Hand-over after my visit to the regional vocational training authority. It is tendering for a six-axis collaborative robot arm for its colleges' welding and handling cells. Trainees work beside it without a fence. The framework contract calls for 150 arms a year.

What the tender asks:
- Carry 5 kg at the tool, with its centre of mass up to 100 mm in front of the tool face.
- Reach at least 850 mm from the shoulder axis to the last wrist axis, still able to follow a seam there.
- At least 180°/s on every axis. Travel of at least ±300° at the base and the three wrist axes, for welding once round a pipe, and ±140° at the elbow.
- Repeat within ±0.2 mm.
- Eight hours a day, mostly within two thirds of full reach.
- At most 28 kg, since two people move it between benches.
- IP54 against grinding dust and splashes. No cable outside to snag.
- ISO 10218-1, and ISO/TS 15066 for contact with people. It holds its pose when power fails, and can then be freed by hand.
- College technicians must reach electrical faults with hand tools, with the arm on its bench.

What it must fit:
- Benches with four M10 threads on a 174 mm circle and two 8 mm dowels on the same circle, midway between threads. The foot stays within a 220 mm circle.
- Tools to ISO 9409-1-50-4-M6, fed with 24 V, 1 A, two inputs and two outputs through a six-pin M8 plug.
- Our control cabinet: one M23 plug with 4 + 4 contacts, CAN, and 48 V on three circuits: motors 15 A (30 A for a second), safety 1.6 A, auxiliary 2 A. A stop opens the first two; a release button feeds the last two from a battery. Mean draw 240 W.

Our shop saws, mills, turns, welds, prints and assembles. Regular suppliers do forgings, extrusions, castings of every kind, sheet metal, plastics and rubber, springs, gear cutting, heat treatment, grinding, plating, painting, circuit boards and catalogue drive parts.

**Design reasoning**

## What full reach asks of each axis

The links are 430 and 400 mm, and the wrist adds 117 mm, so the last wrist axis reaches 947 mm. At the required 850 mm the elbow can still be bent by 56°, so the arm can follow a seam there. A fully stretched arm could not.

The worst load sits 183 mm from the wrist 2 axis (83 to the tool face, plus 100) and 117 mm along it. That is √(183² + 117²) = 217 mm from wrist 1.

| Axis | Load | Arm's own weight (estimate) | Sum | Gear limit, mean / peak |
|---|---|---|---|---|
| Shoulder | 49 N × 1.047 m = 51 N m | 73 | 124 N m | 140 / 204 |
| Elbow | 49 N × 0.617 m = 30 N m | 23 | 53 N m | 140 / 204 |
| Wrist 1 | 49 N × 0.217 m = 10.6 N m | 2 | 12.6 N m | 14 / 28 |
| Wrist 2 | 49 N × 0.183 m = 9 N m | small | 9 N m | 14 / 28 |

The base lifts nothing and only accelerates the arm. Wrist 3 carries little while the load lies on its axis.

## Choosing the layout

| Choice | Taken | Alternative, and why it loses |
|---|---|---|
| Reducer | Strain wave, 100:1 | A planetary gear with 3 arcminutes of backlash moves the tool 0.8 mm at 947 mm, twice the ±0.2 mm band |
| Wrist | Three offset axes | With three axes crossing in one point, the middle one folds against the forearm long before ±300° |
| Drive sizes | Two, three joints of each | Large drives in the wrist add 3.25 kg each: 83 N m more at the shoulder, 207 in all against 140 |
| Links | Split in the middle | A closed link hides its end screws from the driver, unless their heads show outside |

The upper arm and forearm run in parallel planes 146 mm apart (69 + 77). With radii of 59.5 and 39.5 mm, 47 mm stays free between them as they pass: enough for a finger but not for a hand, so the squeeze there is to be tested too.

## One cartridge, two sizes

Each joint is a cartridge in a T-shaped housing: output flange, gear, crossed roller bearing, motor, brake and two encoders round a hollow shaft.

- **Large (base, shoulder, elbow).** Size 25 gear. The motor gives 1.9 N m × 100 × 0.75 = 142 N m. The 110 mm gear fits a 111 mm bore in a housing 119 mm across at its ends. A size 32 gear, scaled up, is about 141 mm wide.
- **Small (wrists).** Size 14 gear. The motor gives 0.3 × 100 × 0.75 = 22 N m, so the gear's 14 N m governs.
- **Speed.** 3,000 rpm ÷ 100 = 30 rpm, or 180°/s on all six axes.
- **Brakes.** 2 N m × 100 = 200 N m and 0.3 × 100 = 30 N m, above the 124 and 12.6 N m to be held.
- **Fixing.** The cartridge enters from the output end and is screwed to a ledge from the cap end. In the large size, nine M4 at about 3.75 kN hold 9 × 3,750 × 0.15 × 0.051 = 258 N m by friction, above the peak of 204. A dowel takes the tenth place and clocks the cartridge.
- **Sensing.** The output encoder's 19 bits make steps of 0.011 mm at 947 mm. The difference between the encoders, with motor current, shows contact.

## Castings, links and seams

The neck of each large housing has a 110 mm hollow behind a 70 mm bore. A core forms it easily, while a cutter would have to work round a corner, so housings and elbow are sand cast. The links are round and open-ended, so they are turned. Wrist 2's housing has a neck 25 mm longer than the other two wrists', to keep wrist 3 off the forearm, and so needs a pattern of its own.

At the upper arm's waist the wall is 4.2 mm. Under the full 204 N m, with the screw holes taken out, it sees about 9 MPa. Polished rings cover the radial screws of the splice.

| Pieces | Material | Process |
|---|---|---|
| Foot, housings, elbow | A356 | Sand cast, machined, powder coated |
| Link cones and couplings | 6061-T6 | Turned from tube, drilled, powder coated |
| Link rings | 5052-H32 strip | Cut, rolled, polished |
| Output flanges, cable tubes | 7075-T6 | Turned |
| Gear plates, motor sleeves | 6061-T6 | Turned, lugs milled |
| Motor shafts | 42CrMo4 | Turned, gear end hardened, ground |
| Tool flange | 6061-T6 | Turned, milled, anodised |
| Caps | PC-ABS | Injection moulded |
| Slide rings | PTFE | Turned |
| Encoder and cable plates, foot cover, foot door | 5052-H32 | Laser cut; encoder plates also bent |
| Gaskets, seam foams, seam bands | Foam, EPDM | Cut from sheet |
| Drive and tool boards | FR4 | Etched, placed, reflowed |

Two drive sizes make 450 caps of each size a year. That carries a simple cap mould, parted at the rim and without slides.

Gears, bearings, motors, brakes, encoders, seals, sockets and screws are bought.

## Three supplies through a turning tube

Wires run through a cable tube in each joint, 15 mm in bore in the large size and 8 mm in the small, and twist there as the joint turns. They leave through a window behind the neck.

Lifting the load at full speed takes 124 × 3.14 = 390 W at the shoulder. At about 65 % overall that is 600 W, or 12.5 A of the motor circuit's 15 A. The controller must plan moves of several axes within that limit.

The safety circuit feeds brakes and gate drivers. When a stop opens it, the brakes fall in whatever the firmware does. The auxiliary circuit keeps logic and gripper alive.

## Building up, and getting back in

1. Stack each gear with its flexspline still round. Turn the wave generator in last, so that it shapes the cup inside the spline.
2. Slide the motor sleeve onto the gear plate without a press, so that no force goes through the gear.
3. Build from the foot upward. Screw each cartridge to the piece on its output side, then bring it and its housing together.
4. Fit the boards, thread and plug the wires, then fit the caps. Only the tool's wires go in earlier, before wrist 3's cartridge is screwed to the tool flange.

For service, three screws free a cap and open the drive board. Four free the door in the foot's side, opposite the plug. Through its opening of 54 × 28 mm, a small ratchet reaches the earth screw and the cable clip, and long-nosed pliers reach the back of the plug's socket, 108 mm in. The door's pad ends 25 mm below the turning neck, so that no finger is caught on it. To part a link, peel off one ring and take out one row of screws.

## Check against the tender

| Target | Verdict |
|---|---|
| 5 kg, 100 mm ahead of the face | Met: 124 of 140 N m at the shoulder, 12.6 of 14 at wrist 1 |
| Reach 850 mm | Met: 947 mm |
| 180°/s | Met: 3,000 rpm through 100:1 |
| ±300° base and wrists | Met in the drives, ±360°; not free in every pose, see below |
| ±140° elbow | Met: there the forearm's axis passes the shoulder axis at 430 × sin 40° = 276 mm, and the forearm clears the base joint: less 117 to the base cap's edge and 40 for the forearm, 119 mm stay free |
| ±0.2 mm | To be tested |
| Eight hours a day | Not shown. Two thirds of 124 is 83 N m, only 5% under the 87 for the large gear's nominal life, on an estimated weight; wrist 1's 12.6 exceeds its 10 N m. The mean torques and speeds of a working day, and the gear life they give, have to be worked out; where it is too short, that joint needs a larger gear. The twisting wires' life is to be tested |
| 28 kg | Met by estimate: 24 kg |
| IP54 | To be tested |
| No outside cable | Met from foot to tool flange |
| ISO 10218-1, ISO/TS 15066 | Not shown. 180°/s at 947 mm is 3 m/s, too fast to strike a person, so the controller needs a safety-rated speed limit beside people. Its value has to be worked out, then contact forces tested |
| Holds its pose, freed by hand | Holding met: brakes above. Freeing to be tested: the cabinet's battery opens one brake, but the gear's drag must be overcome by hand, and up to 124 ÷ 1.047 = 118 N held up at the load |
| Electrical access on the bench | Missed in part: the drive boards are reached under the caps and the foot's wiring through its door, but the tool board only by taking wrist 3 apart. Before release, the tool flange needs a front that unscrews from the tool side. Its screws, its seal and the order of wiring have still to be worked out, and its length: each 10 mm added takes 0.4 N m of the 1.4 that wrist 1 has to spare |
| Bench and 220 mm circle | Met: the given pattern, 200 mm rim |
| Tool face and tool supply | Met: standard pattern, 24 V at 1 A, two inputs and two outputs on six M8 pins |
| Cabinet plug and circuits | Met for the shoulder alone, 12.5 of 15 A; with several axes moving, only if the controller keeps within the limit. Safety met, 1 of 1.6 A; auxiliary met, 0.8 of 2 A |
| 240 W mean | To be tested |
| 150 a year | The processes suit 8 × 150 = 1,200 castings a year; the shop's hours for 900 cartridges have still to be worked out |

The model does not yet have one change needed before release: the tool flange's unscrewing front.

Weak spots, all still open:

- A hand can be caught between wrist 3 and the forearm. With three equal wrist housings, wrist 3's cap would pass the forearm with about 3 mm to spare, and the tool flange could be driven into it. Wrist 2 therefore stands 25 mm farther out along wrist 1's axis: 3 + 25 = 28 mm, above the 25 mm of ISO 13854 for a finger, at the cost of 67 g and more tilting load on wrist 1's bearing. A hand needs 100 mm, so the force on one caught there must still be tested. The flange itself can still come within about 16 mm of the forearm, and a tool can be driven into it. There are no hard stops, so the controller must get safety-rated travel limits, which keep flange and tool 25 mm off the forearm too, by the angles of wrists 1 and 2 together: a fixed limit on either would cost it its ±300°.
- Lasting work at full reach and full load shortens gear life. The colleges must be asked how much of it they do.
- When the load drives the motor, only the front bearing's fit holds the shaft against the gear's thrust. Its least interference is about 0.005 mm. Its grip has to be worked out against that thrust; if it falls short, the shaft needs a retaining ring there, and room for it: seal and bearing stand at most 1 mm apart.
- Drawn play may put the wave generator 0.017 mm off centre, of the 0.02 allowed. Machining scatter comes on top, so it must be measured, and the registers cut closer if it passes 0.02.
- No plug passes a wrist's 8 mm tube. One plug housing has to go on after threading, and come off again before that harness can be drawn out, so technicians need its contact extractor.

design.py (build123d, millimetres) builds the pieces and their assembly, and ends with product, the parts list, where each made piece names the folder of its shop programs. Its other words: bodies: what moves as one, the first standing still; joins: how the copies of a body hold; joints: a tree, each at 0 in the pose drawn; couples: gears, screws, belts and cables; order: each copy with the way it comes from, and how far; show: about six seconds of the product at work; stands: false if it is held, hung or bolted down; mounted: what a wall, door or bench holds; carries: the load of its use; yearly: how many are made in a year; spec: the ratings, loads, sizes and flows of such a product; drives: what moves each axis; tools: tool points with their payload; harnesses: wires and cables with their ends, holds and runs, cut to length; tolerances: datums, sizes and fits that matter, by piece. Part 1 of 3:

FILE: design.py
"""Six-axis collaborative arm for 5 kg: three large and three small drive cartridges in cast housings, two waisted links."""
import functools
import math
from collections import defaultdict
from types import SimpleNamespace
from typing import NamedTuple

from build123d import *


# ---------------------------------------------------------------- sizes
UPPER_ARM, FOREARM = 430, 400  # from axis to axis
FOOT_TURN = 16
POSE = {"base": 90, "shoulder": 48.5, "elbow": 90, "wrist 1": -90, "wrist 2": 39, "wrist 3": 0}
TRAVEL, SPEED, RATIO, PAYLOAD = 360, 180, 100, 5

FINE, CLOSE, SLIP, EASY = 0.01, 0.02, 0.04, 0.1  # play on the diameter: a register that centres the gear, an H6 seat, a short and a long pilot
JOURNAL_OVER, CAM_OVER, SEAL_OVER = 0.01, 0.02, 0.1  # mean oversize of a bearing's journal, of the wave generator's p5 seat and of a lip seal
DOWEL_POSITION = 0.025  # the zone of a coupling face's pilot and dowel hole
LEAD_IN = 0.5
EDGE_BREAK = 0.3  # on the cut edges of foot and housings that a hand meets
SHEET, THICK_SHEET, STRIP, BOARD = 1.52, 3.04, 0.76, 1.6
FOAM, FOAM_FITTED, BAND_SQUEEZE = 3, 2.1, 0.5  # closed-cell gaskets, and the links' rubber bands
SEAM_FOAM, SEAM_FOAM_FITTED, SEAM_FOAM_W = 2, 1.4, 2.6  # the foam ring that presses each slide ring on its housing
PITCH = {2: 0.4, 2.5: 0.45, 3: 0.5, 4: 0.7, 5: 0.8, 6: 1, 8: 0.5, 20: 1.5}  # M8 and M20 are the sockets' fine threads
CLEAR = {2: 2.4, 2.5: 2.9, 3: 3.4, 4: 4.5, 5: 5.5}
HEAD = {2: 3.8, 2.5: 4.5, 3: 5.5, 4: 7, 5: 8.5}
KEY = {2: 1.5, 2.5: 2, 3: 2.5, 4: 3, 5: 4}
SUNK_HEAD, SUNK_BELOW, SUNK_LENGTH = 6.72, 0.25, 8  # ISO 10642 M3x8, a little under a round face

FOOT_R, FOOT_H, FOOT_EDGE = 100, 83, 1.5
FOOT_FLARE = ((200, 15), (22, 66))  # radius and angle of the two arcs, from the top down
COVER_R, COVER_Z, COVER_CIRCLE, COVER_SCREWS, COVER_SEAL_R = 79, 4, 150, 6, 71  # the cover in the sole
FOOT_ROOM = ((66, COVER_Z + FOAM_FITTED), (55, 24), (52, 69))  # r, z of the hollow
FOOT_CIRCLE, FOOT_HOLE, FOOT_SPOT, FOOT_SPOT_Z, FOOT_DOWEL = 174, 11, 22, 12, 8  # four M10 on ISO 7089 washers, two dowels
INLET_R, INLET_Z, INLET_SPOT, INLET_THREAD, INLET_BACK = 58.5, 46, 35, 20, 12  # M23 socket, M20 x 1.5, with room for its spanner
DOOR_R, DOOR_ANGLE, DOOR_Z = 61, -90, 45  # the seat of the door in the foot's side, opposite the socket
DOOR_PAD, DOOR_SEAL, DOOR_ROOM = (44, 84, 8), (36, 62, 6), (28, 54, 5)  # height, width and corner radius of its pad, its gasket's seat and its opening
EARTH_R, EARTH_ANGLE, EARTH_Z = 43, 180, 70.5
CLIP_R, CLIP_ANGLE, CLIP_ARM, CLIP_BORE, CLIP_WALL, CLIP_W = 41, -36, 9.5, 4.5, 1, 8  # the P-clip of the wires in the foot

ELBOW_X, ELBOW_Z, ELBOW_WALL = 89, 77, 4.5  # where the forearm starts, from the middle of the elbow's large face
# angle round the bend; from the centre line to the inside, to the outside and to each side
ELBOW_ROWS = ((0, 59.5, 59.5, 59.5), (11, 59, 59.5, 59), (22, 58, 60, 57.5), (34, 56, 60, 55), (46, 52, 57, 51),
              (57, 48, 52, 47), (68, 44, 46, 43.5), (79, 41, 41.5, 41), (90, 39.5, 39.5, 39.5))

RING_W, RING_GAP, RING_SCREW = 9, 7, 4.5  # polished rings
SPLICE_CORD, SPLICE_GLAND, SPLICE_GROOVE = 1, 0.8, (0.7, 2)  # the O-rings of a coupling, from its collar
CAP_SLANT, CAP_WALL, CAP_DRAFT, CAP_CROWN, CAP_FLAT = 6, 2.5, 2, 1, 10
LIP_H, LIP_W, LIP_PLAY, LIP_DRAFT = 3, 1.5, 0.2, 0.5  # the cap's lip, which leads a push into the housing
CAP_WELL, CAP_FLOOR, CAP_ROOT = 6.4, 2, 0.8  # screw wells
GATE_PAD, GATE_PAD_UNDER = 3, 0.5  # the small flat that the cap's gate is trimmed on, and how far it lies inside the housing's end
STOCK, CORE_R = 2.5, 2  # on the machined faces of castings; in their cored corners

PILLAR_ANGLES, PILLAR_LOW, PILLAR_SHORT, PILLAR_AF, PILLAR_STUD = (60, 180, 300), 18, 8, 5, 6
SLEEVE_FLANGE, SLEEVE_SCREW, SLEEVE_SCREW_SUNK, BOSS_WALL = 4, (2.5, 6), 2.7, 4  # sleeve on gear plate; wall round its bearing
SLEEVE_COUNTERBORE, DOWEL_ROOM = 5.3, 0.3  # for the heads of those screws; play of the lug dowel where it passes the sleeve's flange
GLAND_H, GLAND_W = 0.75, 1.4  # groove of a face O-ring, in cords: 25 % squeeze, 75 % fill
TAB_W, TAB_L, TAB_RELIEF, BEND_R = 6, 8.5, 3, 3.5  # the encoder plate's tie tab
MOTOR_LEAD_ANGLE, BRAKE_LEAD_ANGLE, READER_ANGLE = 96, 36, 240
RING_DISC, RING_HUB, RING_NOSE = 2, 5.5, 6  # heights on an encoder ring
MOTOR_READER_H, OUTPUT_READER_H, READER_W, READER_GAP, READER_PITCH, READER_HOLE = 3.5, 4.5, 25, 0.5, 20, 2.1
DIAPHRAGM, REGISTER_W, REGISTER_H, CUP_GAP = 0.8, 1, 2.5, 1  # the flexspline's web, the gear's registers, air inside its cup
SLEEVE_RELIEF, BRAKE_SPIGOT, BUSH_RIM = 0.4, 1.2, 0.5  # the relief leaves room for the sleeve to swell round its stator
BOARD_SLOT, PLATE_SLOT = 14, 3  # plugs pass the board's middle, wires leave the cable plate sideways
HEAT_PAD, HEAT_PAD_R = (10, 30, 9), 31  # under the large boards' bridges

# Tool face: ISO 9409-1-50-4-M6
TOOL_FACE, TOOL_BOSS, TOOL_BOSS_H, TOOL_RECESS, TOOL_RECESS_H, TOOL_CIRCLE, TOOL_THREAD = -24, 63, 7, 31.5, 9, 50, 6
TOOL_BOSS_BAND = 0.046  # h8
TOOL_FLOOR, TOOL_SEAT, TOOL_LOBE, TOOL_EAR, TOOL_BOARD_R = -13.5, -12.5, 10, 23.5, 19.3  # room of the tool board
TOOL_EAR_ANGLES = (90, 270)
TOOL_PAD, TOOL_PAD_AT = (20, 15, 1.25), (-6, 0)  # gap pad under the tool board's converter and shunt
TUBE_GRIP, SPLIT_ARC = (2, 4, 8), 358  # bore of the grommet in the last cable tube, and where it grips; what its slit leaves
OUTLET_ANGLE, OUTLET_R, OUTLET_Z, OUTLET_SPOT, OUTLET_THREAD, OUTLET_BACK = 67.5, 38.5, -6.5, 12, 8, 7  # M8 socket


class Large:
    """Base, shoulder and elbow. z runs from the output face to the cap, x along the neck."""
    name = "Large"
    r, belly, length, top, cap_edge, seam = 59.5, 61.5, 132, 169, 12, 4
    neck_z, neck_x, blend = 69, 82, 8
    # the inside of the housing
    mouth, room, ledge, neck_wall, neck_plate, neck_floor, window = 111, 112, (55, 63), 4.5, 11, 38, (52, 65, 109)
    # faces that couple
    pilot, pilot_h, dowel = 70, 3, 4
    circle, count, phase, screw, coupling_length, ledge_length, ledge_hole = 102, 10, 18, 4, 35, 20, 4.5
    link_circle, link_count, link_screw, link_length = 84, 8, 5, 20
    hold_angle, hold_screw, hold_length, lug_dowel = -8, 3, 25, (5, 14)
    # output flange and cable tube
    hub, flange, rim_pilot, grease_r = 110.4, 10, 12, 24
    tube, tube_seat, tube_bore, tube_fit = 19, 18, 15, 0.06
    tube_bearing_name, tube_bearing = "ball bearing 6703-2Z 17 x 23 x 4", (17, 23, 4)
    # strain wave gear and crossed roller bearing
    gear_size, gear, hat, cup, cam = 25, 110, 14, (61, 62.4), (35, 46)
    race, outer_top, inner, spline, spline_top = 88, 27, (66, 15, 33), 85, 47
    spline_circle, spline_count, spline_length, spline_thread, puller_circle = 77, 16, 30, 10.5, 38
    rim_ring, spline_ring = (91, 1), (68, 1)  # bore and cord of the O-rings round the grease
    # gear plate, sleeve, motor and shaft
    sleeve, lug_z, notch, sleeve_screw_angle = 92, 43, (12, 1.5, 3.5), 133.5
    stator, air_gap, stack, end_turns, rotor_seat, shrink_fit = 85, (52, 53.4), (65, 88), 4, 38, 0.1
    bearing_name, bearing, bearing_z, back, lead_hole = "ball bearing 6806-2Z C3 30 x 42 x 7", (30, 42, 7), 53, (93, 103), 7
    shaft_bore, shaft_end, shaft_drive, shaft_flats, shoulder, clip = 20, 25, 28, 26, 33, (23.9, 1.2, 31)
    seal_section, seal_w = 3.5, 4
    # brake, encoders and board
    brake, brake_h, brake_ear, pillar_r, cap_pillar, encoder = 67, 14.5, 3, 38, 16, 49
    board_r, board_flat, board_hole, grommet, bundle = 48, 45, 12, 10, 4.7
    plugs = {"J1": (38, 13), "J2": (38, 159), "J3": (40, MOTOR_LEAD_ANGLE), "J4": (43, BRAKE_LEAD_ANGLE), "J5": (43, 227), "J6": (43, 253),
             "J7": (35, -11), "J8": (38, 135)}
    plug_h = {"J1": 9, "J2": 9, "J3": 16.5, "J7": 16.5, "J8": 16.5}
    leads = {"motor": 95, "brake": 60, "motor encoder": 60, "output encoder": 55, "J1": 55, "J2": 50, "J7": 65, "J8": 51}  # free lengths
    lead_pitch, rated, peak = 2.1, 140, 204  # the gear's limits on mean and on repeated torque; the motor gives 142 through it, at 75 %
    motor, motor_wire, motor_amps, brake_torque, brake_amps = "1.9 Nm 600 W", "AWG16 PTFE", 11.5, 2, 0.2
    grams = dict(flexspline=135, spline=270, cam=170, outer=330, inner=330, stator=520, rotor=170, bearing=12, tube_bearing=2, brake=260, disc=40, ring=18)


class Small:
    """The three wrist joints, in the same frame."""
    name = "Small"
    r, belly, length, top, cap_edge, seam = 39.5, 42.5, 104, 129, 8, 3
    neck_z, neck_x, blend = 59, 58, 12
    # the inside of the housing
    mouth, room, ledge, neck_wall, neck_plate, neck_floor, window = 71, 72, (43, 49), 4.2, 9, 27, (34, 51, 84)
    # faces that couple
    pilot, pilot_h, dowel = 40, 2.5, 3
    circle, count, phase, screw, coupling_length, ledge_length, ledge_hole = 64, 8, 0, 3, 30, 16, 3.6
    link_circle, link_count, link_screw, link_length = 50, 6, 4, 16
    hold_angle, hold_screw, hold_length, lug_dowel = 10, 2.5, 20, (4, 10)
    # output flange and cable tube
    hub, flange, rim_pilot, grease_r = 70.6, 7, 8.6, 13.5
    tube, tube_seat, tube_bore, tube_fit = 10.5, 10, 8, 0.04
    tube_bearing_name, tube_bearing = "ball bearing 6700-2Z 10 x 15 x 4", (10, 15, 4)
    # strain wave gear and crossed roller bearing
    gear_size, gear, hat, cup, cam = 14, 70, 10.2, (34.8, 35.6), (27.5, 34.5)
    race, outer_top, inner, spline, spline_top = 53, 22, (37, 11, 26), 50, 35.5
    spline_circle, spline_count, spline_length, spline_thread, puller_circle = 44, 8, 20, 6, 21
    rim_ring, spline_ring = (56, 1), (38, 0.6)  # bore and cord of the O-rings round the grease
    # gear plate, sleeve, motor and shaft
    sleeve, lug_z, notch, sleeve_screw_angle = 57, 33, (8, -5, -1), 147.5
    stator, air_gap, stack, end_turns, rotor_seat, shrink_fit = 50, (30, 31), (50, 58), 4, 22, 0.08
    bearing_name, bearing, bearing_z, back, lead_hole = "ball bearing 6803-2Z C3 17 x 26 x 5", (17, 26, 5), 40, (63, 70.5), 5
    shaft_bore, shaft_end, shaft_drive, shaft_flats, shoulder, clip = 11.5, 14, 16, 14.6, 19.5, (13.4, 1, 18)
    seal_section, seal_w = 3, 3
    # brake, encoders and board
    brake, brake_h, brake_ear, pillar_r, cap_pillar, encoder = 36.5, 13, 1.5, 21.5, 12, 32
    board_r, board_flat, board_hole, grommet, bundle = 31.5, 27, 10, 8, 4
    plugs = {"J1": (21, -3), "J2": (25, 142), "J3": (25.5, MOTOR_LEAD_ANGLE), "J4": (26.5, BRAKE_LEAD_ANGLE), "J5": (26.5, 224), "J6": (26.5, 256)}
    plug_h = {"J1": 9, "J2": 9, "J3": 9.8}
    leads = {"motor": 76, "brake": 60, "motor encoder": 50, "output encoder": 45, "J1": 47, "J2": 35}  # free lengths
    lead_pitch, rated, peak = 1.2, 14, 28
    motor, motor_wire, motor_amps, brake_torque, brake_amps = "0.3 Nm 95 W", "AWG22 PTFE", 2.5, 0.3, 0.1
    grams = dict(flexspline=48, spline=65, cam=35, outer=140, inner=120, stator=70, rotor=20, bearing=4, tube_bearing=1, brake=75, disc=10, ring=8)


class WristTwo(Small):
    """Wrist 2's housing, whose longer neck keeps wrist 3 a finger's width off the forearm."""
    neck_x = Small.neck_x + 25


class UpperArm:
    """A link: two like cones and a coupling, whose collar is the land between the polished rings."""
    name, joint, waist = "Upper arm", Large, 104
    length = UPPER_ARM - 2 * Large.neck_x
    wall, flange, bore, socket, socket_h, coupling_bore, count = 4, 10, 62, 94, 22, 84, 16


class Forearm:
    name, joint, waist = "Forearm", Small, 67
    length = FOREARM - ELBOW_X - Small.neck_x
    wall, flange, bore, socket, socket_h, coupling_bore, count = 3.5, 8, 35, 58, 18, 48, 10


for size in (Large, Small):  # heights that follow from the sizes above
    size.recess = 1
    size.lip_seat = size.room / 2 + 1.2
    size.lip_z = size.length - LIP_H - math.ceil(size.r * math.tan(math.radians(CAP_SLANT)))
    size.band_w = size.seam - BAND_SQUEEZE
    size.seal_z = size.flange + 1
    size.wall_top = size.bearing_z + size.bearing[2]
    size.lug_top = size.ledge[0] - SLEEVE_FLANGE
    size.deck = size.lug_top + size.pilot_h
    size.register = size.stator + 1
    size.dowel_depth = (size.lug_dowel[1] - SLEEVE_FLANGE) / 2
    size.encoder_z = size.back[1] + size.brake_ear + PILLAR_LOW
    size.ring_z = size.encoder_z - MOTOR_READER_H - READER_GAP - RING_DISC
    size.encoder_top = size.encoder_z + THICK_SHEET
    size.board_z = size.encoder_top + PILLAR_SHORT
    size.guard_z = size.board_z + BOARD + PILLAR_SHORT
    size.cap_seat = size.guard_z + SHEET + size.cap_pillar
    size.tube_z = (size.recess + 1, size.encoder_z + size.tube_bearing[2] + RING_NOSE)
    size.barrel_r = (size.sleeve - SLEEVE_RELIEF) / 2
    size.foam_r = size.hub / 2 + SEAM_FOAM_W
    size.reader_r = size.encoder / 2 + 1
    size.back_h = size.back[1] - size.back[0]
    size.encoder_plate_r = size.sleeve / 2 - 1
    size.bend_x = size.encoder_plate_r - THICK_SHEET - BEND_R
for link in (UpperArm, Forearm):
    link.half = (link.length - RING_GAP) / 2
    link.groove_r = link.waist / 2 - STRIP
    link.o_ring = (link.socket - 2 * SPLICE_GLAND, SPLICE_CORD)

# ---------------------------------------------------------------- features
FLIP = Rot(180, 0, 0)
UP, DOWN = (Align.CENTER, Align.CENTER, Align.MIN), (Align.CENTER, Align.CENTER, Align.MAX)


def polar(r, angle, z=0):
    return r * math.cos(math.radians(angle)), r * math.sin(math.radians(angle)), z


def angles(count, phase=0):
    return [phase + k * 360 / count for k in range(count)]


def axial(circle, turns, z, way=1):
    """Places on a bolt circle that look up (or down) the axis."""
    return [Pos(polar(circle / 2, a, z)) * Rot(0 if way > 0 else 180, 0, 0) for a in turns]


def radial(r, turns, z):
    """Places that look outward from the axis."""
    return [Rot(0, 0, a) * Pos(r, 0, z) * Rot(0, 90, 0) for a in turns]


def side_face(x, z):
    """The frame of a coupling face that looks along +x."""
    return Location(Plane((x, 0, z), x_dir=(0, 0, 1), z_dir=(1, 0, 0)))


def neck_face(s):
    return side_face(s.neck_x, s.neck_z)


def cap_face(s):
    return Pos(0, 0, s.length) * Rot(0, -CAP_SLANT, 0)


def cap_rim(s):
    return Plane(cap_face(s)).offset(FOAM_FITTED)


def gate_pad(s):
    """The foot of the gate's flat on the cap's rim, on the side toward the neck."""
    return Pos(cap_rim(s).intersect(Axis((s.r - GATE_PAD_UNDER, 0, 0), (0, 0, 1))))


class Holes(NamedTuple):
    """Like holes; each place lies at a mouth and looks out of it. kind: drill, flat, tap or ream. depth: of the full size."""
    name: str
    places: list
    d: float
    depth: float
    kind: str = "drill"
    through: bool = True
    sink: float = 0

    @property
    def drill(self):
        return round(self.d - {"tap": PITCH.get(self.d, 0), "ream": 0.2}.get(self.kind, 0), 2)

    @property
    def drilled(self):
        """The depth of the drill's full diameter in a blind hole."""
        return self.depth + {"tap": 2 * PITCH.get(self.d, 0), "ream": 0.7}.get(self.kind, 0)


def drill(*patterns):
    """Cuts holes in the part that is being built."""
    for h in patterns:
        r, core, above = h.d / 2, h.drill / 2, 12 if h.kind == "flat" else 0
        mouth = [(0, 0.2), (h.sink / 2 + 0.2, 0.2), (r, r - h.sink / 2)] if h.sink else [(0, above), (r, above)]
        if h.through or h.kind == "flat":
            floor = [(r, -h.depth), (0, -h.depth)]
        else:
            floor = [(r, -h.depth), (core, -h.depth), (core, -h.drilled), (0, -h.drilled - core * math.tan(math.radians(20)))]
        cutter = Solid.revolve(Plane.XZ * section(*mouth, *floor), 360, Axis.Z)
        add([place * cutter for place in h.places], mode=Mode.SUBTRACT)


def section(*corners):
    """A half section through corners (r, z); a third number chamfers that corner."""
    points = []
    for before, here, after in zip(corners[-1:] + corners[:-1], corners, corners[1:] + corners[:1]):
        p = Vector(here[:2])
        points += [p + (Vector(q[:2]) - p).normalized() * here[2] for q in (before, after)] if len(here) > 2 else [p]
    return Face(Wire.make_polygon(points))


def band(bore, outside, z0, z1):
    return section((bore / 2, z0), (outside / 2, z0), (outside / 2, z1), (bore / 2, z1))


def gland(ring, z):
    """The corners of an O-ring's groove in a face that looks up, from the outside in."""
    bore, cord = ring
    outside, floor = bore / 2 + GLAND_W * cord, z - GLAND_H * cord
    return [(outside, z), (outside, floor), (bore / 2, floor), (bore / 2, z)]


def turned(half, *patterns):
    """A half section revolved about z, with its holes."""
    with BuildPart() as part:
        revolve(Plane.XZ * half, Axis.Z)
        drill(*patterns)
    return part.part


def coupling_angles(s):
    return angles(s.count, s.phase)


def link_angles(s):
    return angles(s.link_count, 180 / s.link_count)


def lug_angles(s, dowelled=False):
    """The cartridge's lugs that take screws, or the one with the dowel. The pilot centres the cartridge; the dowel clocks it, and enters no screw hole."""
    return [a for k, a in enumerate(angles(s.count, 180 / s.count)) if (k == 1) == dowelled]


def hold_angles(s):
    return angles(2, s.phase + s.hold_angle)


def coupling_taps(s, face, depth, through=True):
    return Holes("coupling threads", [face * p for p in axial(s.circle, coupling_angles(s), 0)], s.screw, depth, "tap", through)


def link_taps(s, face):
    return Holes("link threads", [face * p for p in axial(s.link_circle, link_angles(s), 0)], s.link_screw, s.neck_plate, "tap")


def dowel_hole(s, face):
    return Holes("dowel hole", [face * Pos(s.link_circle / 2, 0, 0)], s.dowel, s.dowel + 1.2, "ream", False)


# ---------------------------------------------------------------- foot, housings, elbow
def foot_section():
    (upper, upper_angle), (lower, lower_angle) = FOOT_FLARE
    with BuildSketch() as sketch:
        with BuildLine():
            neck = JernArc((Large.r, FOOT_H), (0, -1), upper, upper_angle)
            flare = JernArc(neck @ 1, neck % 1, lower, lower_angle)
            rim = flare @ 1 + (flare % 1) * ((FOOT_R - (flare @ 1).X) / (flare % 1).X)
            pilot = Large.pilot / 2
            Polyline(flare @ 1, rim, (FOOT_R, FOOT_EDGE), (FOOT_R - FOOT_EDGE, 0), (COVER_R + LEAD_IN, 0), (COVER_R, LEAD_IN), (COVER_R, COVER_Z),
                     (COVER_SEAL_R, COVER_Z), (COVER_SEAL_R, FOOT_ROOM[0][1]), *FOOT_ROOM, (pilot, FOOT_ROOM[-1][1]),
                     (pilot, FOOT_H - LEAD_IN), (pilot + LEAD_IN, FOOT_H), neck @ 0)
        make_face()
        fillet(sketch.vertices().sort_by_distance(rim)[0], FOOT_EDGE)
        fillet(sketch.vertices().sort_by_distance(FOOT_ROOM[-1])[0], CORE_R)
    return sketch.face()


def cover_places(z):
    return axial(COVER_CIRCLE, angles(COVER_SCREWS, 30), z, -1)


def foot_holes():
    top = Pos(0, 0, FOOT_H)
    return {"top": [coupling_taps(Large, top, 9.5, False), dowel_hole(Large, top),
                    Holes("spot faces", axial(FOOT_CIRCLE, angles(4, 45), FOOT_SPOT_Z + 7), FOOT_SPOT, 7, "flat", False)],
            "sole": [Holes("bolt holes", axial(FOOT_CIRCLE, angles(4, 45), 0, -1), FOOT_HOLE, FOOT_SPOT_Z),
                     Holes("table dowel holes", axial(FOOT_CIRCLE, angles(2), 0, -1), FOOT_DOWEL, 8.5, "ream", False),
                     Holes("cover threads", cover_places(COVER_Z), 3, 6, "tap", False),
                     Holes("earth spot face", axial(2 * EARTH_R, [EARTH_ANGLE], EARTH_Z - 1.5, -1), 14, 1.5, "flat", False),
                     Holes("clip spot face", axial(2 * CLIP_R, [CLIP_ANGLE], EARTH_Z - 1.5, -1), 16, 1.5, "flat", False)],
            "roof": [Holes("earth thread", axial(2 * EARTH_R, [EARTH_ANGLE], EARTH_Z, -1), 4, 8, "tap", False),
                     Holes("clip thread", axial(2 * CLIP_R, [CLIP_ANGLE], EARTH_Z, -1), 4, 8, "tap", False)],
            "back": [Holes("socket seat", radial(INLET_R + 8, [90], INLET_Z), INLET_SPOT, 8, "flat", False),
                     Holes("socket thread", radial(INLET_R, [90], INLET_Z), INLET_THREAD, 8, "tap")],
            "front": [Holes("door threads", [door_face() * p for p in door_screws(0)], 3, 6, "tap", False)]}


def door_face():
    """The frame of the door's seat, which looks outward; its x runs down."""
    return radial(DOOR_R, [DOOR_ANGLE], DOOR_Z)[0]


def door_screws(z):
    return [Pos(x, y, z) for x in (-15, 15) for y in (-36.5, 36.5)]


def door_pad():
    """What the round wall lacks for the door's flat seat; its back lies within the wall."""
    with BuildPart() as part:
        with BuildSketch(Plane(door_face())):
            RectangleRounded(*DOOR_PAD)
        extrude(amount=-25)
        Cylinder(DOOR_R - 4, FOOT_H, align=UP, mode=Mode.SUBTRACT)
    return part.part


def make_foot():
    body, pad = turned(foot_section()), door_pad()
    with BuildPart() as part:
        add(body)
        add(pad)
        for sizes, depth in ((DOOR_PAD, 30), (DOOR_SEAL, -FOAM_FITTED), (DOOR_ROOM, -25)):
            with BuildSketch(Plane(door_face())):
                RectangleRounded(*sizes)
            extrude(amount=depth, mode=Mode.SUBTRACT)
        drill(*sum(foot_holes().values(), []))
    return part.part


def make_foot_door():
    height, width, corner = DOOR_PAD
    with BuildPart() as part:
        with BuildSketch():
            RectangleRounded(height - 1, width - 1, corner)
            with Locations(door_screws(0)):
                Circle(CLEAR[3] / 2, mode=Mode.SUBTRACT)
        extrude(amount=THICK_SHEET)
    return part.part


def make_door_gasket():
    height, width, corner = DOOR_ROOM
    with BuildPart() as part:
        with BuildSketch():
            RectangleRounded(*DOOR_SEAL)
            RectangleRounded(height + 1, width + 1, corner, mode=Mode.SUBTRACT)
        extrude(amount=FOAM)
    return part.part


def make_foot_cover():
    with BuildPart() as part:
        with BuildSketch():
            Circle(COVER_R - 0.4)
            with Locations([place.position for place in cover_places(0)]):
                Circle(CLEAR[3] / 2, mode=Mode.SUBTRACT)
        extrude(amount=SHEET)
    return part.part


def make_foot_gasket():
    with BuildPart() as part:
        with BuildSketch():
            Circle(COVER_SEAL_R)
            Circle(FOOT_ROOM[0][0] + 1, mode=Mode.SUBTRACT)
        extrude(amount=FOAM)
    return part.part


@functools.cache
def housing_skin(s):
    """The barrel with its blended neck, longer than the housing at all three ends."""
    low, high = -8, s.length + 16
    waist = lambda z: s.belly - (s.belly - s.r) * ((2 * z - s.seam - s.length) / (s.length - s.seam)) ** 2
    with BuildPart() as part:
        with BuildSketch(Plane.XZ):
            with BuildLine():
                Polyline((-waist(low), low), (0, low), (0, high), (-waist(high), high))
                ThreePointArc((-waist(high), high), (-s.belly, (s.seam + s.length) / 2), (-waist(low), low))
            make_face()
        revolve(axis=Axis.Z)
        with BuildSketch(Plane(side_face(0, s.neck_z))):
            Circle(s.r)
        extrude(amount=s.neck_x + 3 * STOCK)
        fillet(part.edges().filter_by(GeomType.BSPLINE), s.blend)
    return part.part


@functools.cache
def neck_room(s):
    """The cored hollow behind the neck's plate, and the cable window into the barrel"""
    width, low, high = s.window
    with BuildPart() as part:
        with BuildSketch(Plane(side_face(s.neck_floor, s.neck_z))):
            Circle(s.r - s.neck_wall)
        extrude(amount=s.neck_x - s.neck_plate - s.neck_floor)
        Cylinder(s.r + 1, s.length, rotation=(0, 0, 180), align=UP, mode=Mode.SUBTRACT)
        wall = part.faces().filter_by(GeomType.CYLINDER).group_by(SortBy.RADIUS)[0]
        fillet(wall.edges().filter_by(GeomType.LINE, reverse=True), CORE_R)
        with BuildSketch(Plane(side_face(0, (low + high) / 2))):
            RectangleRounded(high - low, width, 8)
        extrude(amount=s.neck_x - s.neck_plate)
    return part.part


def housing_bore(s):
    """What is bored out of the barrel: the gear's room, the ledge with the sleeve's pilot, the room of brake and board, the cap's seat."""
    mouth, pilot, room = s.mouth / 2, s.sleeve / 2, s.room / 2
    return section((0, s.seam), (mouth + 0.5, s.seam), (mouth, s.seam + 1), (mouth, s.ledge[0]), (pilot, s.ledge[0], LEAD_IN),
                   (pilot, s.ledge[1]), (room, s.ledge[1]), (room, s.lip_z), (s.lip_seat, s.lip_z), (s.lip_seat, s.length + 12), (0, s.length + 12))


def pilot_bore(s, face):
    """A coupling face's centring bore, with its lead-in."""
    return Holes("pilot bore", [face], s.pilot, s.neck_plate, sink=s.pilot + 2 * LEAD_IN)


def housing_holes(s):
    neck, pin = neck_face(s), s.lug_dowel[0]
    return {"ledge": [Holes("ledge holes", axial(s.circle, lug_angles(s), s.ledge[0], -1), s.ledge_hole, s.ledge[1] - s.ledge[0]),
                      Holes("ledge dowel hole", axial(s.circle, lug_angles(s, True), s.ledge[0], -1), pin, s.dowel_depth + 0.2, "ream", False)],
            "neck": [coupling_taps(s, neck, s.neck_plate + 0.2), link_taps(s, neck), dowel_hole(s, neck)]}


def housing(s):
    with BuildPart() as part:
        add(housing_skin(s))
        split(bisect_by=Plane.XY.offset(s.seam), keep=Keep.TOP)
        split(bisect_by=Plane(cap_face(s)), keep=Keep.BOTTOM)
        split(bisect_by=Plane(neck_face(s)), keep=Keep.BOTTOM)
        add(neck_room(s), mode=Mode.SUBTRACT)
        revolve(Plane.YZ * housing_bore(s), Axis.Z, mode=Mode.SUBTRACT)
        drill(pilot_bore(s, neck_face(s)), *sum(housing_holes(s).values(), []))
    return part.part


def make_large_housing():
    return housing(Large)


def make_small_housing():
    return housing(Small)


def make_wrist_2_housing():
    return housing(WristTwo)


ELBOW_FACES = (FLIP, side_face(ELBOW_X, ELBOW_Z))  # toward the elbow drive, toward the forearm


@functools.cache
def elbow_body(wall=0):
    """The tapered quarter bend, lofted through sections that fan out round its inner corner."""
    sections = []
    for angle, inside, outside, side in ELBOW_ROWS:
        a = math.radians(angle)
        outward = Vector(-math.cos(a), 0, math.sin(a))
        middle = ELBOW_X + (ELBOW_Z - ELBOW_X) * math.sin(a) ** 2 + (outside - inside) / 2
        plane = Plane(Vector(ELBOW_X, 0, 0) + outward * middle, x_dir=-outward, z_dir=(math.sin(a), 0, math.cos(a)))
        rim = [plane.from_local_coords((((inside + outside) / 2 - wall) * x, (side - wall) * y)) for x, y, _ in (polar(1, t) for t in angles(24))]
        sections.append(Face(Wire([Edge.make_spline(rim, periodic=True, parameters=list(range(25)))])))
    with BuildPart() as part:
        loft(sections)
    return part.part


def elbow_room():
    with BuildPart() as part:
        add(elbow_body(ELBOW_WALL))
        for s, face in zip((Large, Small), ELBOW_FACES):
            split(bisect_by=Plane(face).offset(-s.neck_plate), keep=Keep.BOTTOM)
        fillet(part.faces().filter_by(GeomType.PLANE).edges(), CORE_R)
    return part.part


def elbow_holes():
    large, small = ELBOW_FACES
    return {"drive": [coupling_taps(Large, large, Large.neck_plate + 0.2), dowel_hole(Large, large)], "forearm": [link_taps(Small, small), dowel_hole(Small, small)]}


def make_elbow():
    with BuildPart() as part:
        add(elbow_body())
        add(elbow_room(), mode=Mode.SUBTRACT)
        drill(*map(pilot_bore, (Large, Small), ELBOW_FACES), *sum(elbow_holes().values(), []))
    return part.part


# ---------------------------------------------------------------- links and trim
def cone_hollow(k):
    """The inside behind the coupling's socket, which follows the taper at an even wall"""
    s, socket_end = k.joint, k.half - k.socket_h
    inside = lambda z: s.r - k.wall + (k.waist / 2 - s.r) * (z - s.seam) / (k.half - RING_W - s.seam)
    return [(k.socket / 2, socket_end), *((inside(z), z) for z in (socket_end - 12, k.flange + 5))]


def cone_section(k):
    s, hollow = k.joint, cone_hollow(k)
    spigot, ring = (s.pilot - SLIP) / 2, k.half - RING_W
    return section((k.bore / 2, -s.pilot_h, 0.5), (spigot, -s.pilot_h, LEAD_IN), (spigot, 0), (s.hub / 2, 0), (s.hub / 2, s.band_w), (s.r, s.band_w),
                   (k.waist / 2, ring), (k.groove_r, ring), (k.groove_r, k.half), (k.socket / 2, k.half, LEAD_IN),
                   *hollow, (hollow[-1][0], k.flange), (k.bore / 2, k.flange, 0.5))


def cone_holes(k):
    s = k.joint
    return {"flange": [Holes("flange holes", axial(s.link_circle, link_angles(s), 0, -1), CLEAR[s.link_screw], k.flange), dowel_hole(s, FLIP)],
            "rim": [Holes("ring screw holes", radial(k.groove_r, angles(k.count), k.half - RING_SCREW), CLEAR[3], 5, sink=SUNK_HEAD + 2 * SUNK_BELOW)]}


def cone(k):
    return turned(cone_section(k), *sum(cone_holes(k).values(), []))


def coupling_section(k):
    spigot, collar, end = (k.socket - CLOSE) / 2, RING_GAP / 2, RING_GAP / 2 + k.socket_h
    root, (near, far) = k.socket / 2 - SPLICE_GLAND, (collar + z for z in SPLICE_GROOVE)
    half = [(k.waist / 2, collar), (spigot, collar), (spigot, near), (root, near), (root, far), (spigot, far), (spigot, end, 1), (k.coupling_bore / 2, end, 1)]
    return section(*((r, -z, *chamfer) for r, z, *chamfer in half[::-1]), *half)


def coupling_holes(k):
    rows = [p for way in (-1, 1) for p in radial(k.socket / 2, angles(k.count), way * (RING_GAP / 2 + RING_SCREW))]
    return [Holes("ring screw threads", rows, 3, 6, "tap")]


def make_upper_arm_cone():
    return cone(UpperArm)


def make_forearm_cone():
    return cone(Forearm)


def make_upper_arm_coupling():
    return turned(coupling_section(UpperArm), *coupling_holes(UpperArm))


def make_forearm_coupling():
    return turned(coupling_section(Forearm), *coupling_holes(Forearm))


RING_PLAY, RING_BOND, RING_ARC = 0.2, 0.05, 359.5


def trim_ring(k):
    """A rolled strip; its butt seam lies at the back."""
    with BuildPart() as part:
        with BuildSketch(Plane.XZ):
            with Locations((k.groove_r + RING_BOND + STRIP / 2, 0)):
                Rectangle(STRIP, RING_W - RING_PLAY)
        revolve(axis=Axis.Z, revolution_arc=RING_ARC)
    return part.part


def make_upper_arm_ring():
    return trim_ring(UpperArm)


def make_forearm_ring():
    return trim_ring(Forearm)


def seam_band(s):
    with BuildPart() as part:
        with BuildSketch():
            Circle(s.r)
            Circle(s.hub / 2, mode=Mode.SUBTRACT)
        extrude(amount=s.seam)
    return part.part


def make_large_seam_band():
    return seam_band(Large)


def make_small_seam_band():
    return seam_band(Small)


def slide_ring_section(s, skirt=True):
    """A face seal that runs on the housing's turned end. Its skirt, or the tool flange's, covers the foam ring."""
    bore = s.hub / 2 + 0.1
    outside = [(s.foam_r, 0.4), (s.r, 0.4), (s.r, s.seam, 0.3)] if skirt else [(s.foam_r, s.seam, 0.3)]
    return section((bore, SEAM_FOAM_FITTED), (s.foam_r, SEAM_FOAM_FITTED), *outside, (bore, s.seam))


def make_large_slide_ring():
    return turned(slide_ring_section(Large))


def make_small_slide_ring():
    return turned(slide_ring_section(Small))


def make_tool_slide_ring():
    return turned(slide_ring_section(Small, skirt=False))


def seam_foam(s):
    with BuildPart() as part:
        with BuildSketch():
            Circle(s.foam_r)
            Circle(s.hub / 2, mode=Mode.SUBTRACT)
        extrude(amount=SEAM_FOAM)
    return part.part


def make_large_seam_foam():
    return seam_foam(Large)


def make_small_seam_foam():
    return seam_foam(Small)


def cap_dome(s, r, draft, wall=0):
    """The cap's outside, or with a wall its inside, run on below the slanted rim."""
    side = lambda z: r - (z - s.length) * math.tan(math.radians(draft))
    low, high = s.length - 12, s.top - wall
    with BuildPart() as part:
        with BuildSketch(Plane.YZ) as sketch:
            with BuildLine():
                Polyline((CAP_FLAT, high + CAP_CROWN), (0, high + CAP_CROWN), (0, low), (side(low), low), (side(high), high))
                TangentArc((CAP_FLAT, high + CAP_CROWN), (side(high), high), tangent=(1, 0))
            make_face()
            fillet(sketch.vertices().sort_by_distance((side(high), high))[0], s.cap_edge - wall)
        revolve(axis=Axis.Z)
    return part.part


def pillar_places(s, z):
    return axial(2 * s.pillar_r, PILLAR_ANGLES, z)


def cap_room(s):
    """The cap's inside, with the three bosses that stand on the pillars."""
    with BuildPart() as part:
        add(cap_dome(s, s.lip_seat - LIP_PLAY - LIP_W, CAP_DRAFT / 2, CAP_WALL))
        with Locations(pillar_places(s, s.cap_seat)):
            Cone(CAP_WELL / 2 + 1.6, CAP_WELL / 2 + 2, 10, align=UP, mode=Mode.SUBTRACT)
        fillet(part.edges().filter_by(GeomType.BSPLINE), CAP_ROOT)
    return part.part


def cap_outside(s):
    with BuildPart() as part:
        add(cap_dome(s, s.r - 0.3, CAP_DRAFT))
        with Locations(gate_pad(s)):
            Box(CAP_WALL, GATE_PAD, 2 * GATE_PAD, align=(Align.MAX, Align.CENTER, Align.CENTER))
        split(bisect_by=cap_rim(s), keep=Keep.TOP)
        lip, taper = s.lip_seat - LIP_PLAY, 11 * math.tan(math.radians(LIP_DRAFT))
        with Locations((0, 0, s.length)):
            Cone(lip - taper, lip + taper, 22)
        split(bisect_by=Plane(cap_face(s)).offset(-LIP_H), keep=Keep.TOP)
        with Locations(pillar_places(s, s.cap_seat + CAP_FLOOR)):
            Cone(CAP_WELL / 2, CAP_WELL / 2 + 0.3, 10, align=UP, mode=Mode.SUBTRACT)
            Cylinder(CLEAR[3] / 2, CAP_FLOOR, align=DOWN, mode=Mode.SUBTRACT)
    return part.part


def cap(s):
    with BuildPart() as part:
        add(cap_outside(s))
        add(cap_room(s), mode=Mode.SUBTRACT)
    return part.part


def make_large_cap():
    return cap(Large)


def make_small_cap():
    return cap(Small)


def cap_gasket(s):
    stretch = 1 / math.cos(math.radians(CAP_SLANT))
    with BuildPart() as part:
        with BuildSketch():
            Ellipse(s.r * stretch, s.r)
            Ellipse(s.lip_seat * stretch, s.lip_seat, mode=Mode.SUBTRACT)
        extrude(amount=FOAM)
    return part.part


def make_large_cap_gasket():
    return cap_gasket(Large)


def make_small_cap_gasket():
    return cap_gasket(Small)


# ---------------------------------------------------------------- made parts of a drive
def flange_section(s):
    """It centres and clamps the flexspline by the thick rim alone; diaphragm and cup stand free."""
    spigot, hub, rim, boss, seal = (s.pilot - SLIP) / 2, s.hub / 2, (s.race - CLOSE) / 2, s.cup[0] / 2 - CUP_GAP, s.shaft_end / 2 + s.seal_section
    top, floor = s.seal_z + s.seal_w, s.seal_z - 1
    return section((s.tube_bore / 2, s.recess), (s.pilot / 2 - 3, s.recess), (s.pilot / 2 - 3, -s.pilot_h, 0.5), (spigot, -s.pilot_h, LEAD_IN), (spigot, 0),
                   (hub, 0, LEAD_IN), (hub, s.flange, LEAD_IN), (rim, s.flange), (rim, s.rim_pilot, 0.3), (boss, s.rim_pilot),
                   (boss, top, LEAD_IN), (seal, top, LEAD_IN), (seal, s.seal_z), (seal - 1.5, s.seal_z), (seal - 1.5, floor),
                   (s.tube_seat / 2, floor, 0.3), (s.tube_seat / 2, s.tube_z[0]), (s.tube_bore / 2, s.tube_z[0]))


def flange_holes(s):
    grease = axial(2 * s.grease_r, [180], s.recess, -1)
    return [Holes("coupling holes", axial(s.circle, coupling_angles(s), 0, -1), CLEAR[s.screw], s.flange),
            Holes("gear threads", axial(s.circle, hold_angles(s), 0, -1), s.hold_screw, s.flange, "tap"), dowel_hole(s, FLIP),
            Holes("grease way", grease, 2.5, s.seal_z + s.seal_w - s.recess), Holes("grease thread", grease, 3, 6, "tap", False)]


def output_flange(s):
    with BuildPart() as part:
        revolve(Plane.XZ * flange_section(s), Axis.Z)
        revolve(Plane.XZ * section(*gland(s.rim_ring, s.flange)), Axis.Z, mode=Mode.SUBTRACT)
        drill(*flange_holes(s))
    return part.part


def make_large_output_flange():
    return output_flange(Large)


def make_small_output_flange():
    return output_flange(Small)


def tube_section(s):
    (low, high), bore, press, slip = s.tube_z, s.tube_bore / 2, (s.tube_seat + s.tube_fit) / 2, (s.tube_bearing[0] - CLOSE) / 2
    stop = s.encoder_z
    return section((bore, low), (press, low, 0.3), (press, s.seal_z), (s.tube / 2, s.seal_z), (s.tube / 2, stop), (slip, stop), (slip, high, 0.3), (bore, high, 0.3))


def make_large_cable_tube():
    return turned(tube_section(Large))


def make_small_cable_tube():
    return turned(tube_section(Small))


def lug_gap(s):
    """A gap between two lugs, through which the coupling screws are put in: its radius, width, first and last angle."""
    return s.sleeve / 2 + 0.2 + s.notch[0] / 2, *s.notch


def lugged(s, half, holes):
    """A turned piece whose flange is cut into lugs."""
    r, width, first, last = lug_gap(s)
    with BuildPart() as part:
        revolve(Plane.XZ * half, Axis.Z)
        with BuildSketch(Plane.XY.offset(s.lug_z)):
            with PolarLocations(0, s.count):
                SlotArc(Edge.make_three_point_arc(polar(r, first), polar(r, (first + last) / 2), polar(r, last)), width)
        extrude(amount=s.ledge[0] - s.lug_z, mode=Mode.SUBTRACT)
        drill(*holes)
    return part.part


def gear_plate_section(s):
    """It centres the circular spline below, the shaft's front bearing and the motor sleeve above."""
    socket, spigot, race, seal = (s.spline + FINE) / 2, (s.register - FINE) / 2, (s.bearing[1] + FINE) / 2, s.bearing[0] / 2 + s.seal_section
    boss, lip = s.bearing[1] / 2 + BOSS_WALL, s.spline_top + 1
    return section((socket, s.lug_z, LEAD_IN), (s.gear / 2, s.lug_z, 0.3), (s.gear / 2, s.lug_top, 0.3), (spigot, s.lug_top), (spigot, s.deck, 0.3),
                   (boss, s.deck), (boss, s.wall_top, LEAD_IN), (race, s.wall_top, LEAD_IN), (race, s.bearing_z), (seal, s.bearing_z, 0.3), (seal, lip),
                   (seal - 2, lip), (seal - 2, s.spline_top), (socket, s.spline_top))


def spline_places(s, z):
    return axial(s.spline_circle, angles(s.spline_count), z)


def sleeve_screw_places(s, z):
    return axial(s.circle - 1, angles(2, s.sleeve_screw_angle), z)


def gear_plate_holes(s):
    lug = s.lug_top - s.lug_z
    return [Holes("spline screw holes", spline_places(s, s.deck), CLEAR[s.screw], s.deck - s.spline_top),
            Holes("lug threads", axial(s.circle, lug_angles(s), s.lug_top), s.screw, lug, "tap"),
            Holes("sleeve threads", sleeve_screw_places(s, s.lug_top), SLEEVE_SCREW[0], lug, "tap"),
            Holes("lug dowel hole", axial(s.circle, lug_angles(s, True), s.lug_top), s.lug_dowel[0], s.dowel_depth + 0.2, "ream", False)]


def make_large_gear_plate():
    return lugged(Large, gear_plate_section(Large), gear_plate_holes(Large))


def make_small_gear_plate():
    return lugged(Small, gear_plate_section(Small), gear_plate_holes(Small))


def sleeve_section(s):
    """A flanged cup whose back carries the brake. Register, stator seat and rear bearing seat are bored from its mouth."""
    outside, register, seat, race = (s.sleeve - EASY) / 2, s.register / 2, (s.stator - s.shrink_fit) / 2, (s.bearing[1] + FINE) / 2
    relief, hole, pilot_top, floor = s.stator / 2 - 0.5, s.bearing[0] / 2 + 2, s.ledge[0] + s.pilot_h, s.back[0] + s.bearing[2] + 1
    return section((register, s.lug_top, 0.3), (s.gear / 2, s.lug_top, 0.3), (s.gear / 2, s.ledge[0], LEAD_IN), (outside, s.ledge[0]),
                   (outside, pilot_top), (s.barrel_r, pilot_top + 1), (s.barrel_r, s.back[1], LEAD_IN), (hole, s.back[1]), (hole, floor), (race, floor),
                   (race, s.back[0], LEAD_IN), (relief, s.back[0]), (relief, s.stack[1]), (seat, s.stack[1]), (seat, s.stack[0]), (register, s.stack[0] - 2))


def sleeve_holes(s):
    screw = SLEEVE_SCREW[0]
    return {"mouth": [Holes("lug holes", axial(s.circle, lug_angles(s), s.lug_top, -1), CLEAR[s.screw], SLEEVE_FLANGE),
                      Holes("sleeve screw holes", [p * FLIP for p in sleeve_screw_places(s, s.lug_top)], CLEAR[screw], SLEEVE_FLANGE),
                      Holes("lug dowel hole", axial(s.circle, lug_angles(s, True), s.lug_top, -1), s.lug_dowel[0] + DOWEL_ROOM, SLEEVE_FLANGE)],
            "back": [Holes("pillar threads", pillar_places(s, s.back[1]), 3, s.back_h, "tap"),
                     Holes("motor lead hole", axial(2 * s.pillar_r, [MOTOR_LEAD_ANGLE], s.back[1]), s.lead_hole, s.back_h),
                     Holes("counterbores", sleeve_screw_places(s, s.ledge[0]), SLEEVE_COUNTERBORE, SLEEVE_SCREW_SUNK, "flat", False)]}


def motor_sleeve(s):
    return lugged(s, sleeve_section(s), sum(sleeve_holes(s).values(), []))


def make_large_motor_sleeve():
    return motor_sleeve(Large)


def make_small_motor_sleeve():
    return motor_sleeve(Small)


def shaft_journals(s):
    return (s.cam[1], s.wall_top), (s.back[0], s.back[0] + s.bearing[2] + 0.5)


def shaft_flats(s):
    """The two lengths whose flats drive the wave generator and the brake disc."""
    return s.cam, (s.back[1], s.ring_z)


def shaft_section(s, stock=0):
    (front, wall), (plate, back) = shaft_journals(s)
    bore, end, drive, journal = s.shaft_bore / 2, (s.shaft_end - SLIP) / 2, (s.shaft_drive - SLIP) / 2, (s.bearing[0] + JOURNAL_OVER) / 2 + stock
    cam = (s.shaft_drive + CAM_OVER) / 2 + stock
    root, clip, shoulder, seat = s.clip[0] / 2, s.cam[0] - s.clip[1] - 0.1, s.shoulder / 2, (s.rotor_seat - SLIP) / 2
    return section((bore, s.seal_z), (end + stock, s.seal_z, LEAD_IN), (end + stock, clip), (root, clip), (root, s.cam[0]),
                   (cam, s.cam[0], 0.3), (cam, front),
                   (journal, front, 0.2), (journal, wall), (shoulder, wall), (shoulder, wall + 2), (seat, wall + 2, LEAD_IN), (seat, s.stack[1]),
                   (seat + 1.5, s.stack[1]), (seat + 1.5, s.stack[1] + 2), (shoulder, s.stack[1] + 2), (shoulder, plate), (journal, plate), (journal, back, 0.3),
                   (drive, back), (drive, s.ring_z, 0.3), (end, s.ring_z), (end, s.ring_z + RING_HUB, 0.3), (bore, s.ring_z + RING_HUB))


def motor_shaft(s):
    with BuildPart() as part:
        revolve(Plane.XZ * shaft_section(s), Axis.Z)
        for low, high in shaft_flats(s):
            with Locations(*[(0, way * (s.shaft_flats / 2 + 2), low) for way in (-1, 1)]):
                Box(s.shaft_drive, 4, high - low, align=UP, mode=Mode.SUBTRACT)
    return part.part


def make_large_motor_shaft():
    return motor_shaft(Large)


def make_small_motor_shaft():
    return motor_shaft(Small)


def reader_screws(s, z):
    return [Pos(s.reader_r, way * READER_PITCH / 2, z) for way in (-1, 1)]


def encoder_plate_holes(s):
    """The bearing's seat, and the holes that are drilled from its middle."""
    seat = s.tube_bearing[1] + CLOSE
    return [Holes("bearing seat", [FLIP], seat, THICK_SHEET, sink=seat + 0.6),
            Holes("reader holes", [Rot(0, 0, READER_ANGLE) * p * FLIP for p in reader_screws(s, 0)], READER_HOLE, THICK_SHEET),
            Holes("pillar holes", [p * FLIP for p in pillar_places(s, 0)], CLEAR[3], THICK_SHEET)]


def encoder_plate_outline(s, tab=0):
    """The flat, with that length of tab beyond the start of its bend."""
    with BuildSketch() as sketch:
        Circle(s.encoder_plate_r)
        with Locations(polar(s.encoder_plate_r, MOTOR_LEAD_ANGLE)):
            Circle(6, mode=Mode.SUBTRACT)
        with Locations((s.bend_x - TAB_RELIEF, 0)):
            Rectangle(s.encoder_plate_r, TAB_W + 2 * TAB_RELIEF, align=(Align.MIN, Align.CENTER), mode=Mode.SUBTRACT)
            Rectangle(TAB_RELIEF + tab, TAB_W, align=(Align.MIN, Align.CENTER))
    return sketch.face()


def encoder_plate(s):
    """Carries the cable tube's bearing, both readers, and a bent tab for the tie of the wires that go to the neck."""
    outline = encoder_plate_outline(s)
    with BuildPart() as part:
        extrude(outline, THICK_SHEET, dir=(0, 0, 1))
        with BuildSketch(Plane.YZ.offset(s.bend_x)):
            Rectangle(TAB_W, THICK_SHEET, align=(Align.CENTER, Align.MIN))
        revolve(axis=Axis((s.bend_x, 0, -BEND_R), (0, 1, 0)), revolution_arc=90)
        with Locations((s.encoder_plate_r - THICK_SHEET / 2, 0, -BEND_R)):
            Box(THICK_SHEET, TAB_W, TAB_L, align=DOWN)
        drill(*encoder_plate_holes(s))
    return part.part


def make_large_encoder_plate():
    return encoder_plate(Large)


def make_small_encoder_plate():
    return encoder_plate(Small)


def cable_plate(s):
    """Three arms that hold the split grommet over the cable tube."""
    with BuildPart() as part:
        with BuildSketch():
            Circle(s.grommet / 2 + 4)
            for angle in PILLAR_ANGLES:
                with Locations(polar(s.pillar_r / 2, angle)):
                    SlotCenterToCenter(s.pillar_r, 7.5, rotation=angle)
            Circle(s.grommet / 2, mode=Mode.SUBTRACT)
            Rectangle(s.pillar_r, PLATE_SLOT, align=(Align.MIN, Align.CENTER), mode=Mode.SUBTRACT)
            with Locations(pillar_places(s, 0)):
                Circle(CLEAR[3] / 2, mode=Mode.SUBTRACT)
        extrude(amount=SHEET)
    return part.part


def make_large_cable_plate():
    return cable_plate(Large)


def make_small_cable_plate():
    return cable_plate(Small)

def drive_board(s):
    with BuildPart() as part:
        with BuildSketch():
            Circle(s.board_r)
            with Locations((s.board_flat + s.board_r / 2, 0)):
                Rectangle(s.board_r, 2 * s.board_r, mode=Mode.SUBTRACT)
            SlotOverall(BOARD_SLOT, s.board_hole, mode=Mode.SUBTRACT)
            with Locations(pillar_places(s, 0)):
                Circle(1.6, mode=Mode.SUBTRACT)
        extrude(amount=BOARD)
    return part.part


def make_large_drive_board():
    return drive_board(Large)


def make_small_drive_board():
    return drive_board(Small)


# ---------------------------------------------------------------- tool flange
def tool_section():
    s, step, skirt = Small, TOOL_FACE + TOOL_BOSS_H, Small.seam - 0.5
    boss = (TOOL_BOSS - SLIP) / 2
    return section((0, TOOL_FACE + TOOL_RECESS_H), (TOOL_RECESS / 2, TOOL_FACE + TOOL_RECESS_H), (TOOL_RECESS / 2, TOOL_FACE, LEAD_IN), (boss, TOOL_FACE, LEAD_IN),
                   (boss, step), (s.r, step, 1), (s.r, skirt, 0.3), (s.foam_r + 0.15, skirt, 0.3), (s.foam_r + 0.15, 0), (s.pilot / 2, 0, LEAD_IN),
                   (s.pilot / 2, TOOL_FLOOR), (0, TOOL_FLOOR))


def tool_holes():
    return {"face": [Holes("tool threads", axial(TOOL_CIRCLE, angles(4, 45), TOOL_FACE, -1), TOOL_THREAD, 9, "tap", False),
                     Holes("pin hole", axial(TOOL_CIRCLE, [180], TOOL_FACE, -1), TOOL_THREAD, 6.5, "ream", False)],
            "back": [coupling_taps(Small, Location(), 9, False), dowel_hole(Small, Location()),
                     Holes("board threads", axial(2 * TOOL_EAR, TOOL_EAR_ANGLES, TOOL_SEAT), 2.5, 5.2, "tap", False)],
            "side": [Holes("socket seat", radial(Small.r, [OUTLET_ANGLE], OUTLET_Z), OUTLET_SPOT, Small.r - OUTLET_R, "flat", False),
                     Holes("socket thread", radial(OUTLET_R, [OUTLET_ANGLE], OUTLET_Z), OUTLET_THREAD, 13, "tap")]}


def make_tool_flange():
    with BuildPart() as part:
        revolve(Plane.XZ * tool_section(), Axis.Z)
        with BuildSketch():  # pockets for the board's ears and the socket's leads
            for angle in (*TOOL_EAR_ANGLES, OUTLET_ANGLE):
                with Locations(polar(TOOL_EAR / 2, angle)):
                    SlotCenterToCenter(TOOL_EAR, TOOL_LOBE, rotation=angle)
        extrude(amount=TOOL_SEAT, mode=Mode.SUBTRACT)
        drill(*sum(tool_holes().values(), []))
    return part.part


def make_tool_board():
    with BuildPart() as part:
        with BuildSketch():
            Circle(TOOL_BOARD_R)
            SlotCenterToCenter(2 * TOOL_EAR, TOOL_LOBE - 2, rotation=TOOL_EAR_ANGLES[0])
            with Locations(axial(2 * TOOL_EAR, TOOL_EAR_ANGLES, 0)):
                Circle(1.35, mode=Mode.SUBTRACT)
        extrude(amount=BOARD)
    return part.part


# ---------------------------------------------------------------- bought units
def gear_holes(s, top, depth):
    return [Holes("coupling holes", axial(s.circle, coupling_angles(s), top), CLEAR[s.screw], depth),
            Holes("holding holes", axial(s.circle, hold_angles(s), top), CLEAR[s.hold_screw], depth)]


def make_flexspline(s):
    """Its rim has a ground register for the bearing's outer ring and an O-ring above, and a ground bore for the output flange below."""
    bore, outside = (d / 2 for d in s.cup)
    rim, web, register, top = s.race / 2, s.hat - DIAPHRAGM, s.rim_ring[0] / 2 - REGISTER_W, s.hat + REGISTER_H
    hat = section((bore, web), (rim, web), (rim, s.flange, 0.3), (s.gear / 2, s.flange), (s.gear / 2, s.hat), (register + REGISTER_W, s.hat),
                  (register + REGISTER_W, top, 0.3), (register, top), (register, s.hat), (outside, s.hat, 0.5), (outside, s.cam[1]), (bore, s.cam[1]))
    return turned(hat, *gear_holes(s, s.hat, s.hat - s.flange))


def make_circular_spline(s):
    bore, low = s.cup[1] / 2 + 0.2, s.inner[2]
    ring = section((bore, low), (s.spline / 2, low, 0.3), (s.spline / 2, s.spline_top, LEAD_IN), *gland(s.spline_ring, s.spline_top), (bore, s.spline_top))
    return turned(ring, Holes("screw holes", spline_places(s, s.spline_top), CLEAR[s.screw], s.spline_top - low))


def drive_bore(s, low, high):
    """Cuts the bore with two flats that sits on the motor shaft."""
    round_bore = Face(Wire.make_circle(s.shaft_drive / 2))
    extrude(Pos(0, 0, low) * (round_bore & Face.make_rect(2 * s.shaft_drive, s.shaft_flats + SLIP)), high - low, dir=(0, 0, 1), mode=Mode.SUBTRACT)


def puller_threads(s):
    return Holes("puller threads", axial(s.puller_circle, angles(2, 90), s.cam[0], -1), 3, s.cam[1] - s.cam[0], "tap")


def make_wave_generator(s):
    (low, high), r = s.cam, s.cup[0] / 2 - 0.1
    with BuildPart() as part:
        with BuildSketch(Plane.XY.offset(low)):
            Circle(r)
        extrude(amount=high - low)
        chamfer(part.edges().filter_by(GeomType.CIRCLE), 0.3)
        for z, way in ((low, 1), (high, -1)):  # the ball track between the oval cam and its thin ring
            with BuildSketch(Plane.XY.offset(z)):
                Circle(0.93 * r)
                Ellipse(0.8 * r, 0.76 * r, mode=Mode.SUBTRACT)
            extrude(amount=way * 1.5, mode=Mode.SUBTRACT)
        drive_bore(s, low, high)
        drill(puller_threads(s))
    return part.part


def roller_track(s, way):
    """The corners of the V between the two rings of the crossed roller bearing."""
    r, middle = s.race / 2 + way * 0.03, (s.inner[1] + s.outer_top) / 2
    return [(r, middle - 2.5), (r + 2.5, middle), (r, middle + 2.5)]


def make_output_bearing_outer_ring(s):
    (bore, cord), track, floor = s.rim_ring, roller_track(s, 1), s.hat + REGISTER_H + 0.2
    register, recess, roof = (bore + FINE) / 2, bore / 2 + GLAND_W * cord, s.hat + GLAND_H * cord
    ring = section((track[0][0], floor), (register, floor), (register, roof), (recess, roof), (recess, s.hat), (s.gear / 2, s.hat),
                   (s.gear / 2, s.outer_top, 0.3), (track[0][0], s.outer_top), *track[::-1])
    return turned(ring, *gear_holes(s, s.outer_top, s.outer_top - s.hat))


def spline_threads(s):
    return Holes("spline threads", spline_places(s, s.inner[2]), s.screw, s.spline_thread, "tap", False)


def make_output_bearing_inner_ring(s):
    """Its ground collar centres the circular spline; its threads are blind, so that no screw reaches the grease."""
    (bore, low, high), track = s.inner, roller_track(s, -1)
    r, register, top = track[0][0], (s.spline + FINE) / 2, high + REGISTER_H
    ring = section((bore / 2, low), (r, low), *track, (r, top), (register, top, 0.3), (register, high), *gland(s.spline_ring, high), (bore / 2, high))
    return turned(ring, spline_threads(s))


def make_stator(s):
    (low, high), bore, r = s.stack, s.air_gap[1] / 2, s.stator / 2
    under, over = low - s.end_turns, high + s.end_turns
    return turned(section((bore, low), (bore + 1, low), (bore + 1, under, 1), (r - 1, under, 1), (r - 1, low), (r, low), (r, high), (r - 1, high),
                          (r - 1, over, 1), (bore + 1, over, 1), (bore + 1, high), (bore, high)))


def make_rotor(s):
    return turned(band(s.rotor_seat, s.air_gap[0], *s.stack))


def make_ball_bearing_ring(sizes, outer, edge=0.3):
    bore, outside, width = sizes
    track, middle, ball = (bore + (outside - bore) * 0.32) / 2, width / 2, width / 5
    if outer:
        groove = [(track + 0.25, middle + ball - 0.2), (track + ball + 0.05, middle), (track + 0.25, middle - ball + 0.2)]
        return turned(section((track + 0.25, 0), (outside / 2, 0, edge), (outside / 2, width, edge), (track + 0.25, width), *groove))
    return turned(section((bore / 2, 0, edge), (track, 0), (track, middle - ball), (track + ball, middle), (track, middle + ball), (track, width), (bore / 2, width, edge)))


def make_wave_spring(s):
    return turned(band(s.bearing[1] - 4.5, s.bearing[1] - 0.4, 0, 1))


def make_lip_seal(s, shaft):
    r, w = shaft / 2, s.seal_w
    rim = r + s.seal_section + SEAL_OVER / 2
    return turned(section((r + 0.6, 0), (rim, 0, 0.3), (rim, w), (rim - 0.9, w), (rim - 0.9, 1), (r + 1.3, 1), (r + 1, w - 0.3), (r, w - 0.3), (r, w - 1.2)))


def make_o_ring(bore, cord):
    with BuildPart() as part:
        Torus((bore + cord) / 2, cord / 2)
    return part.part
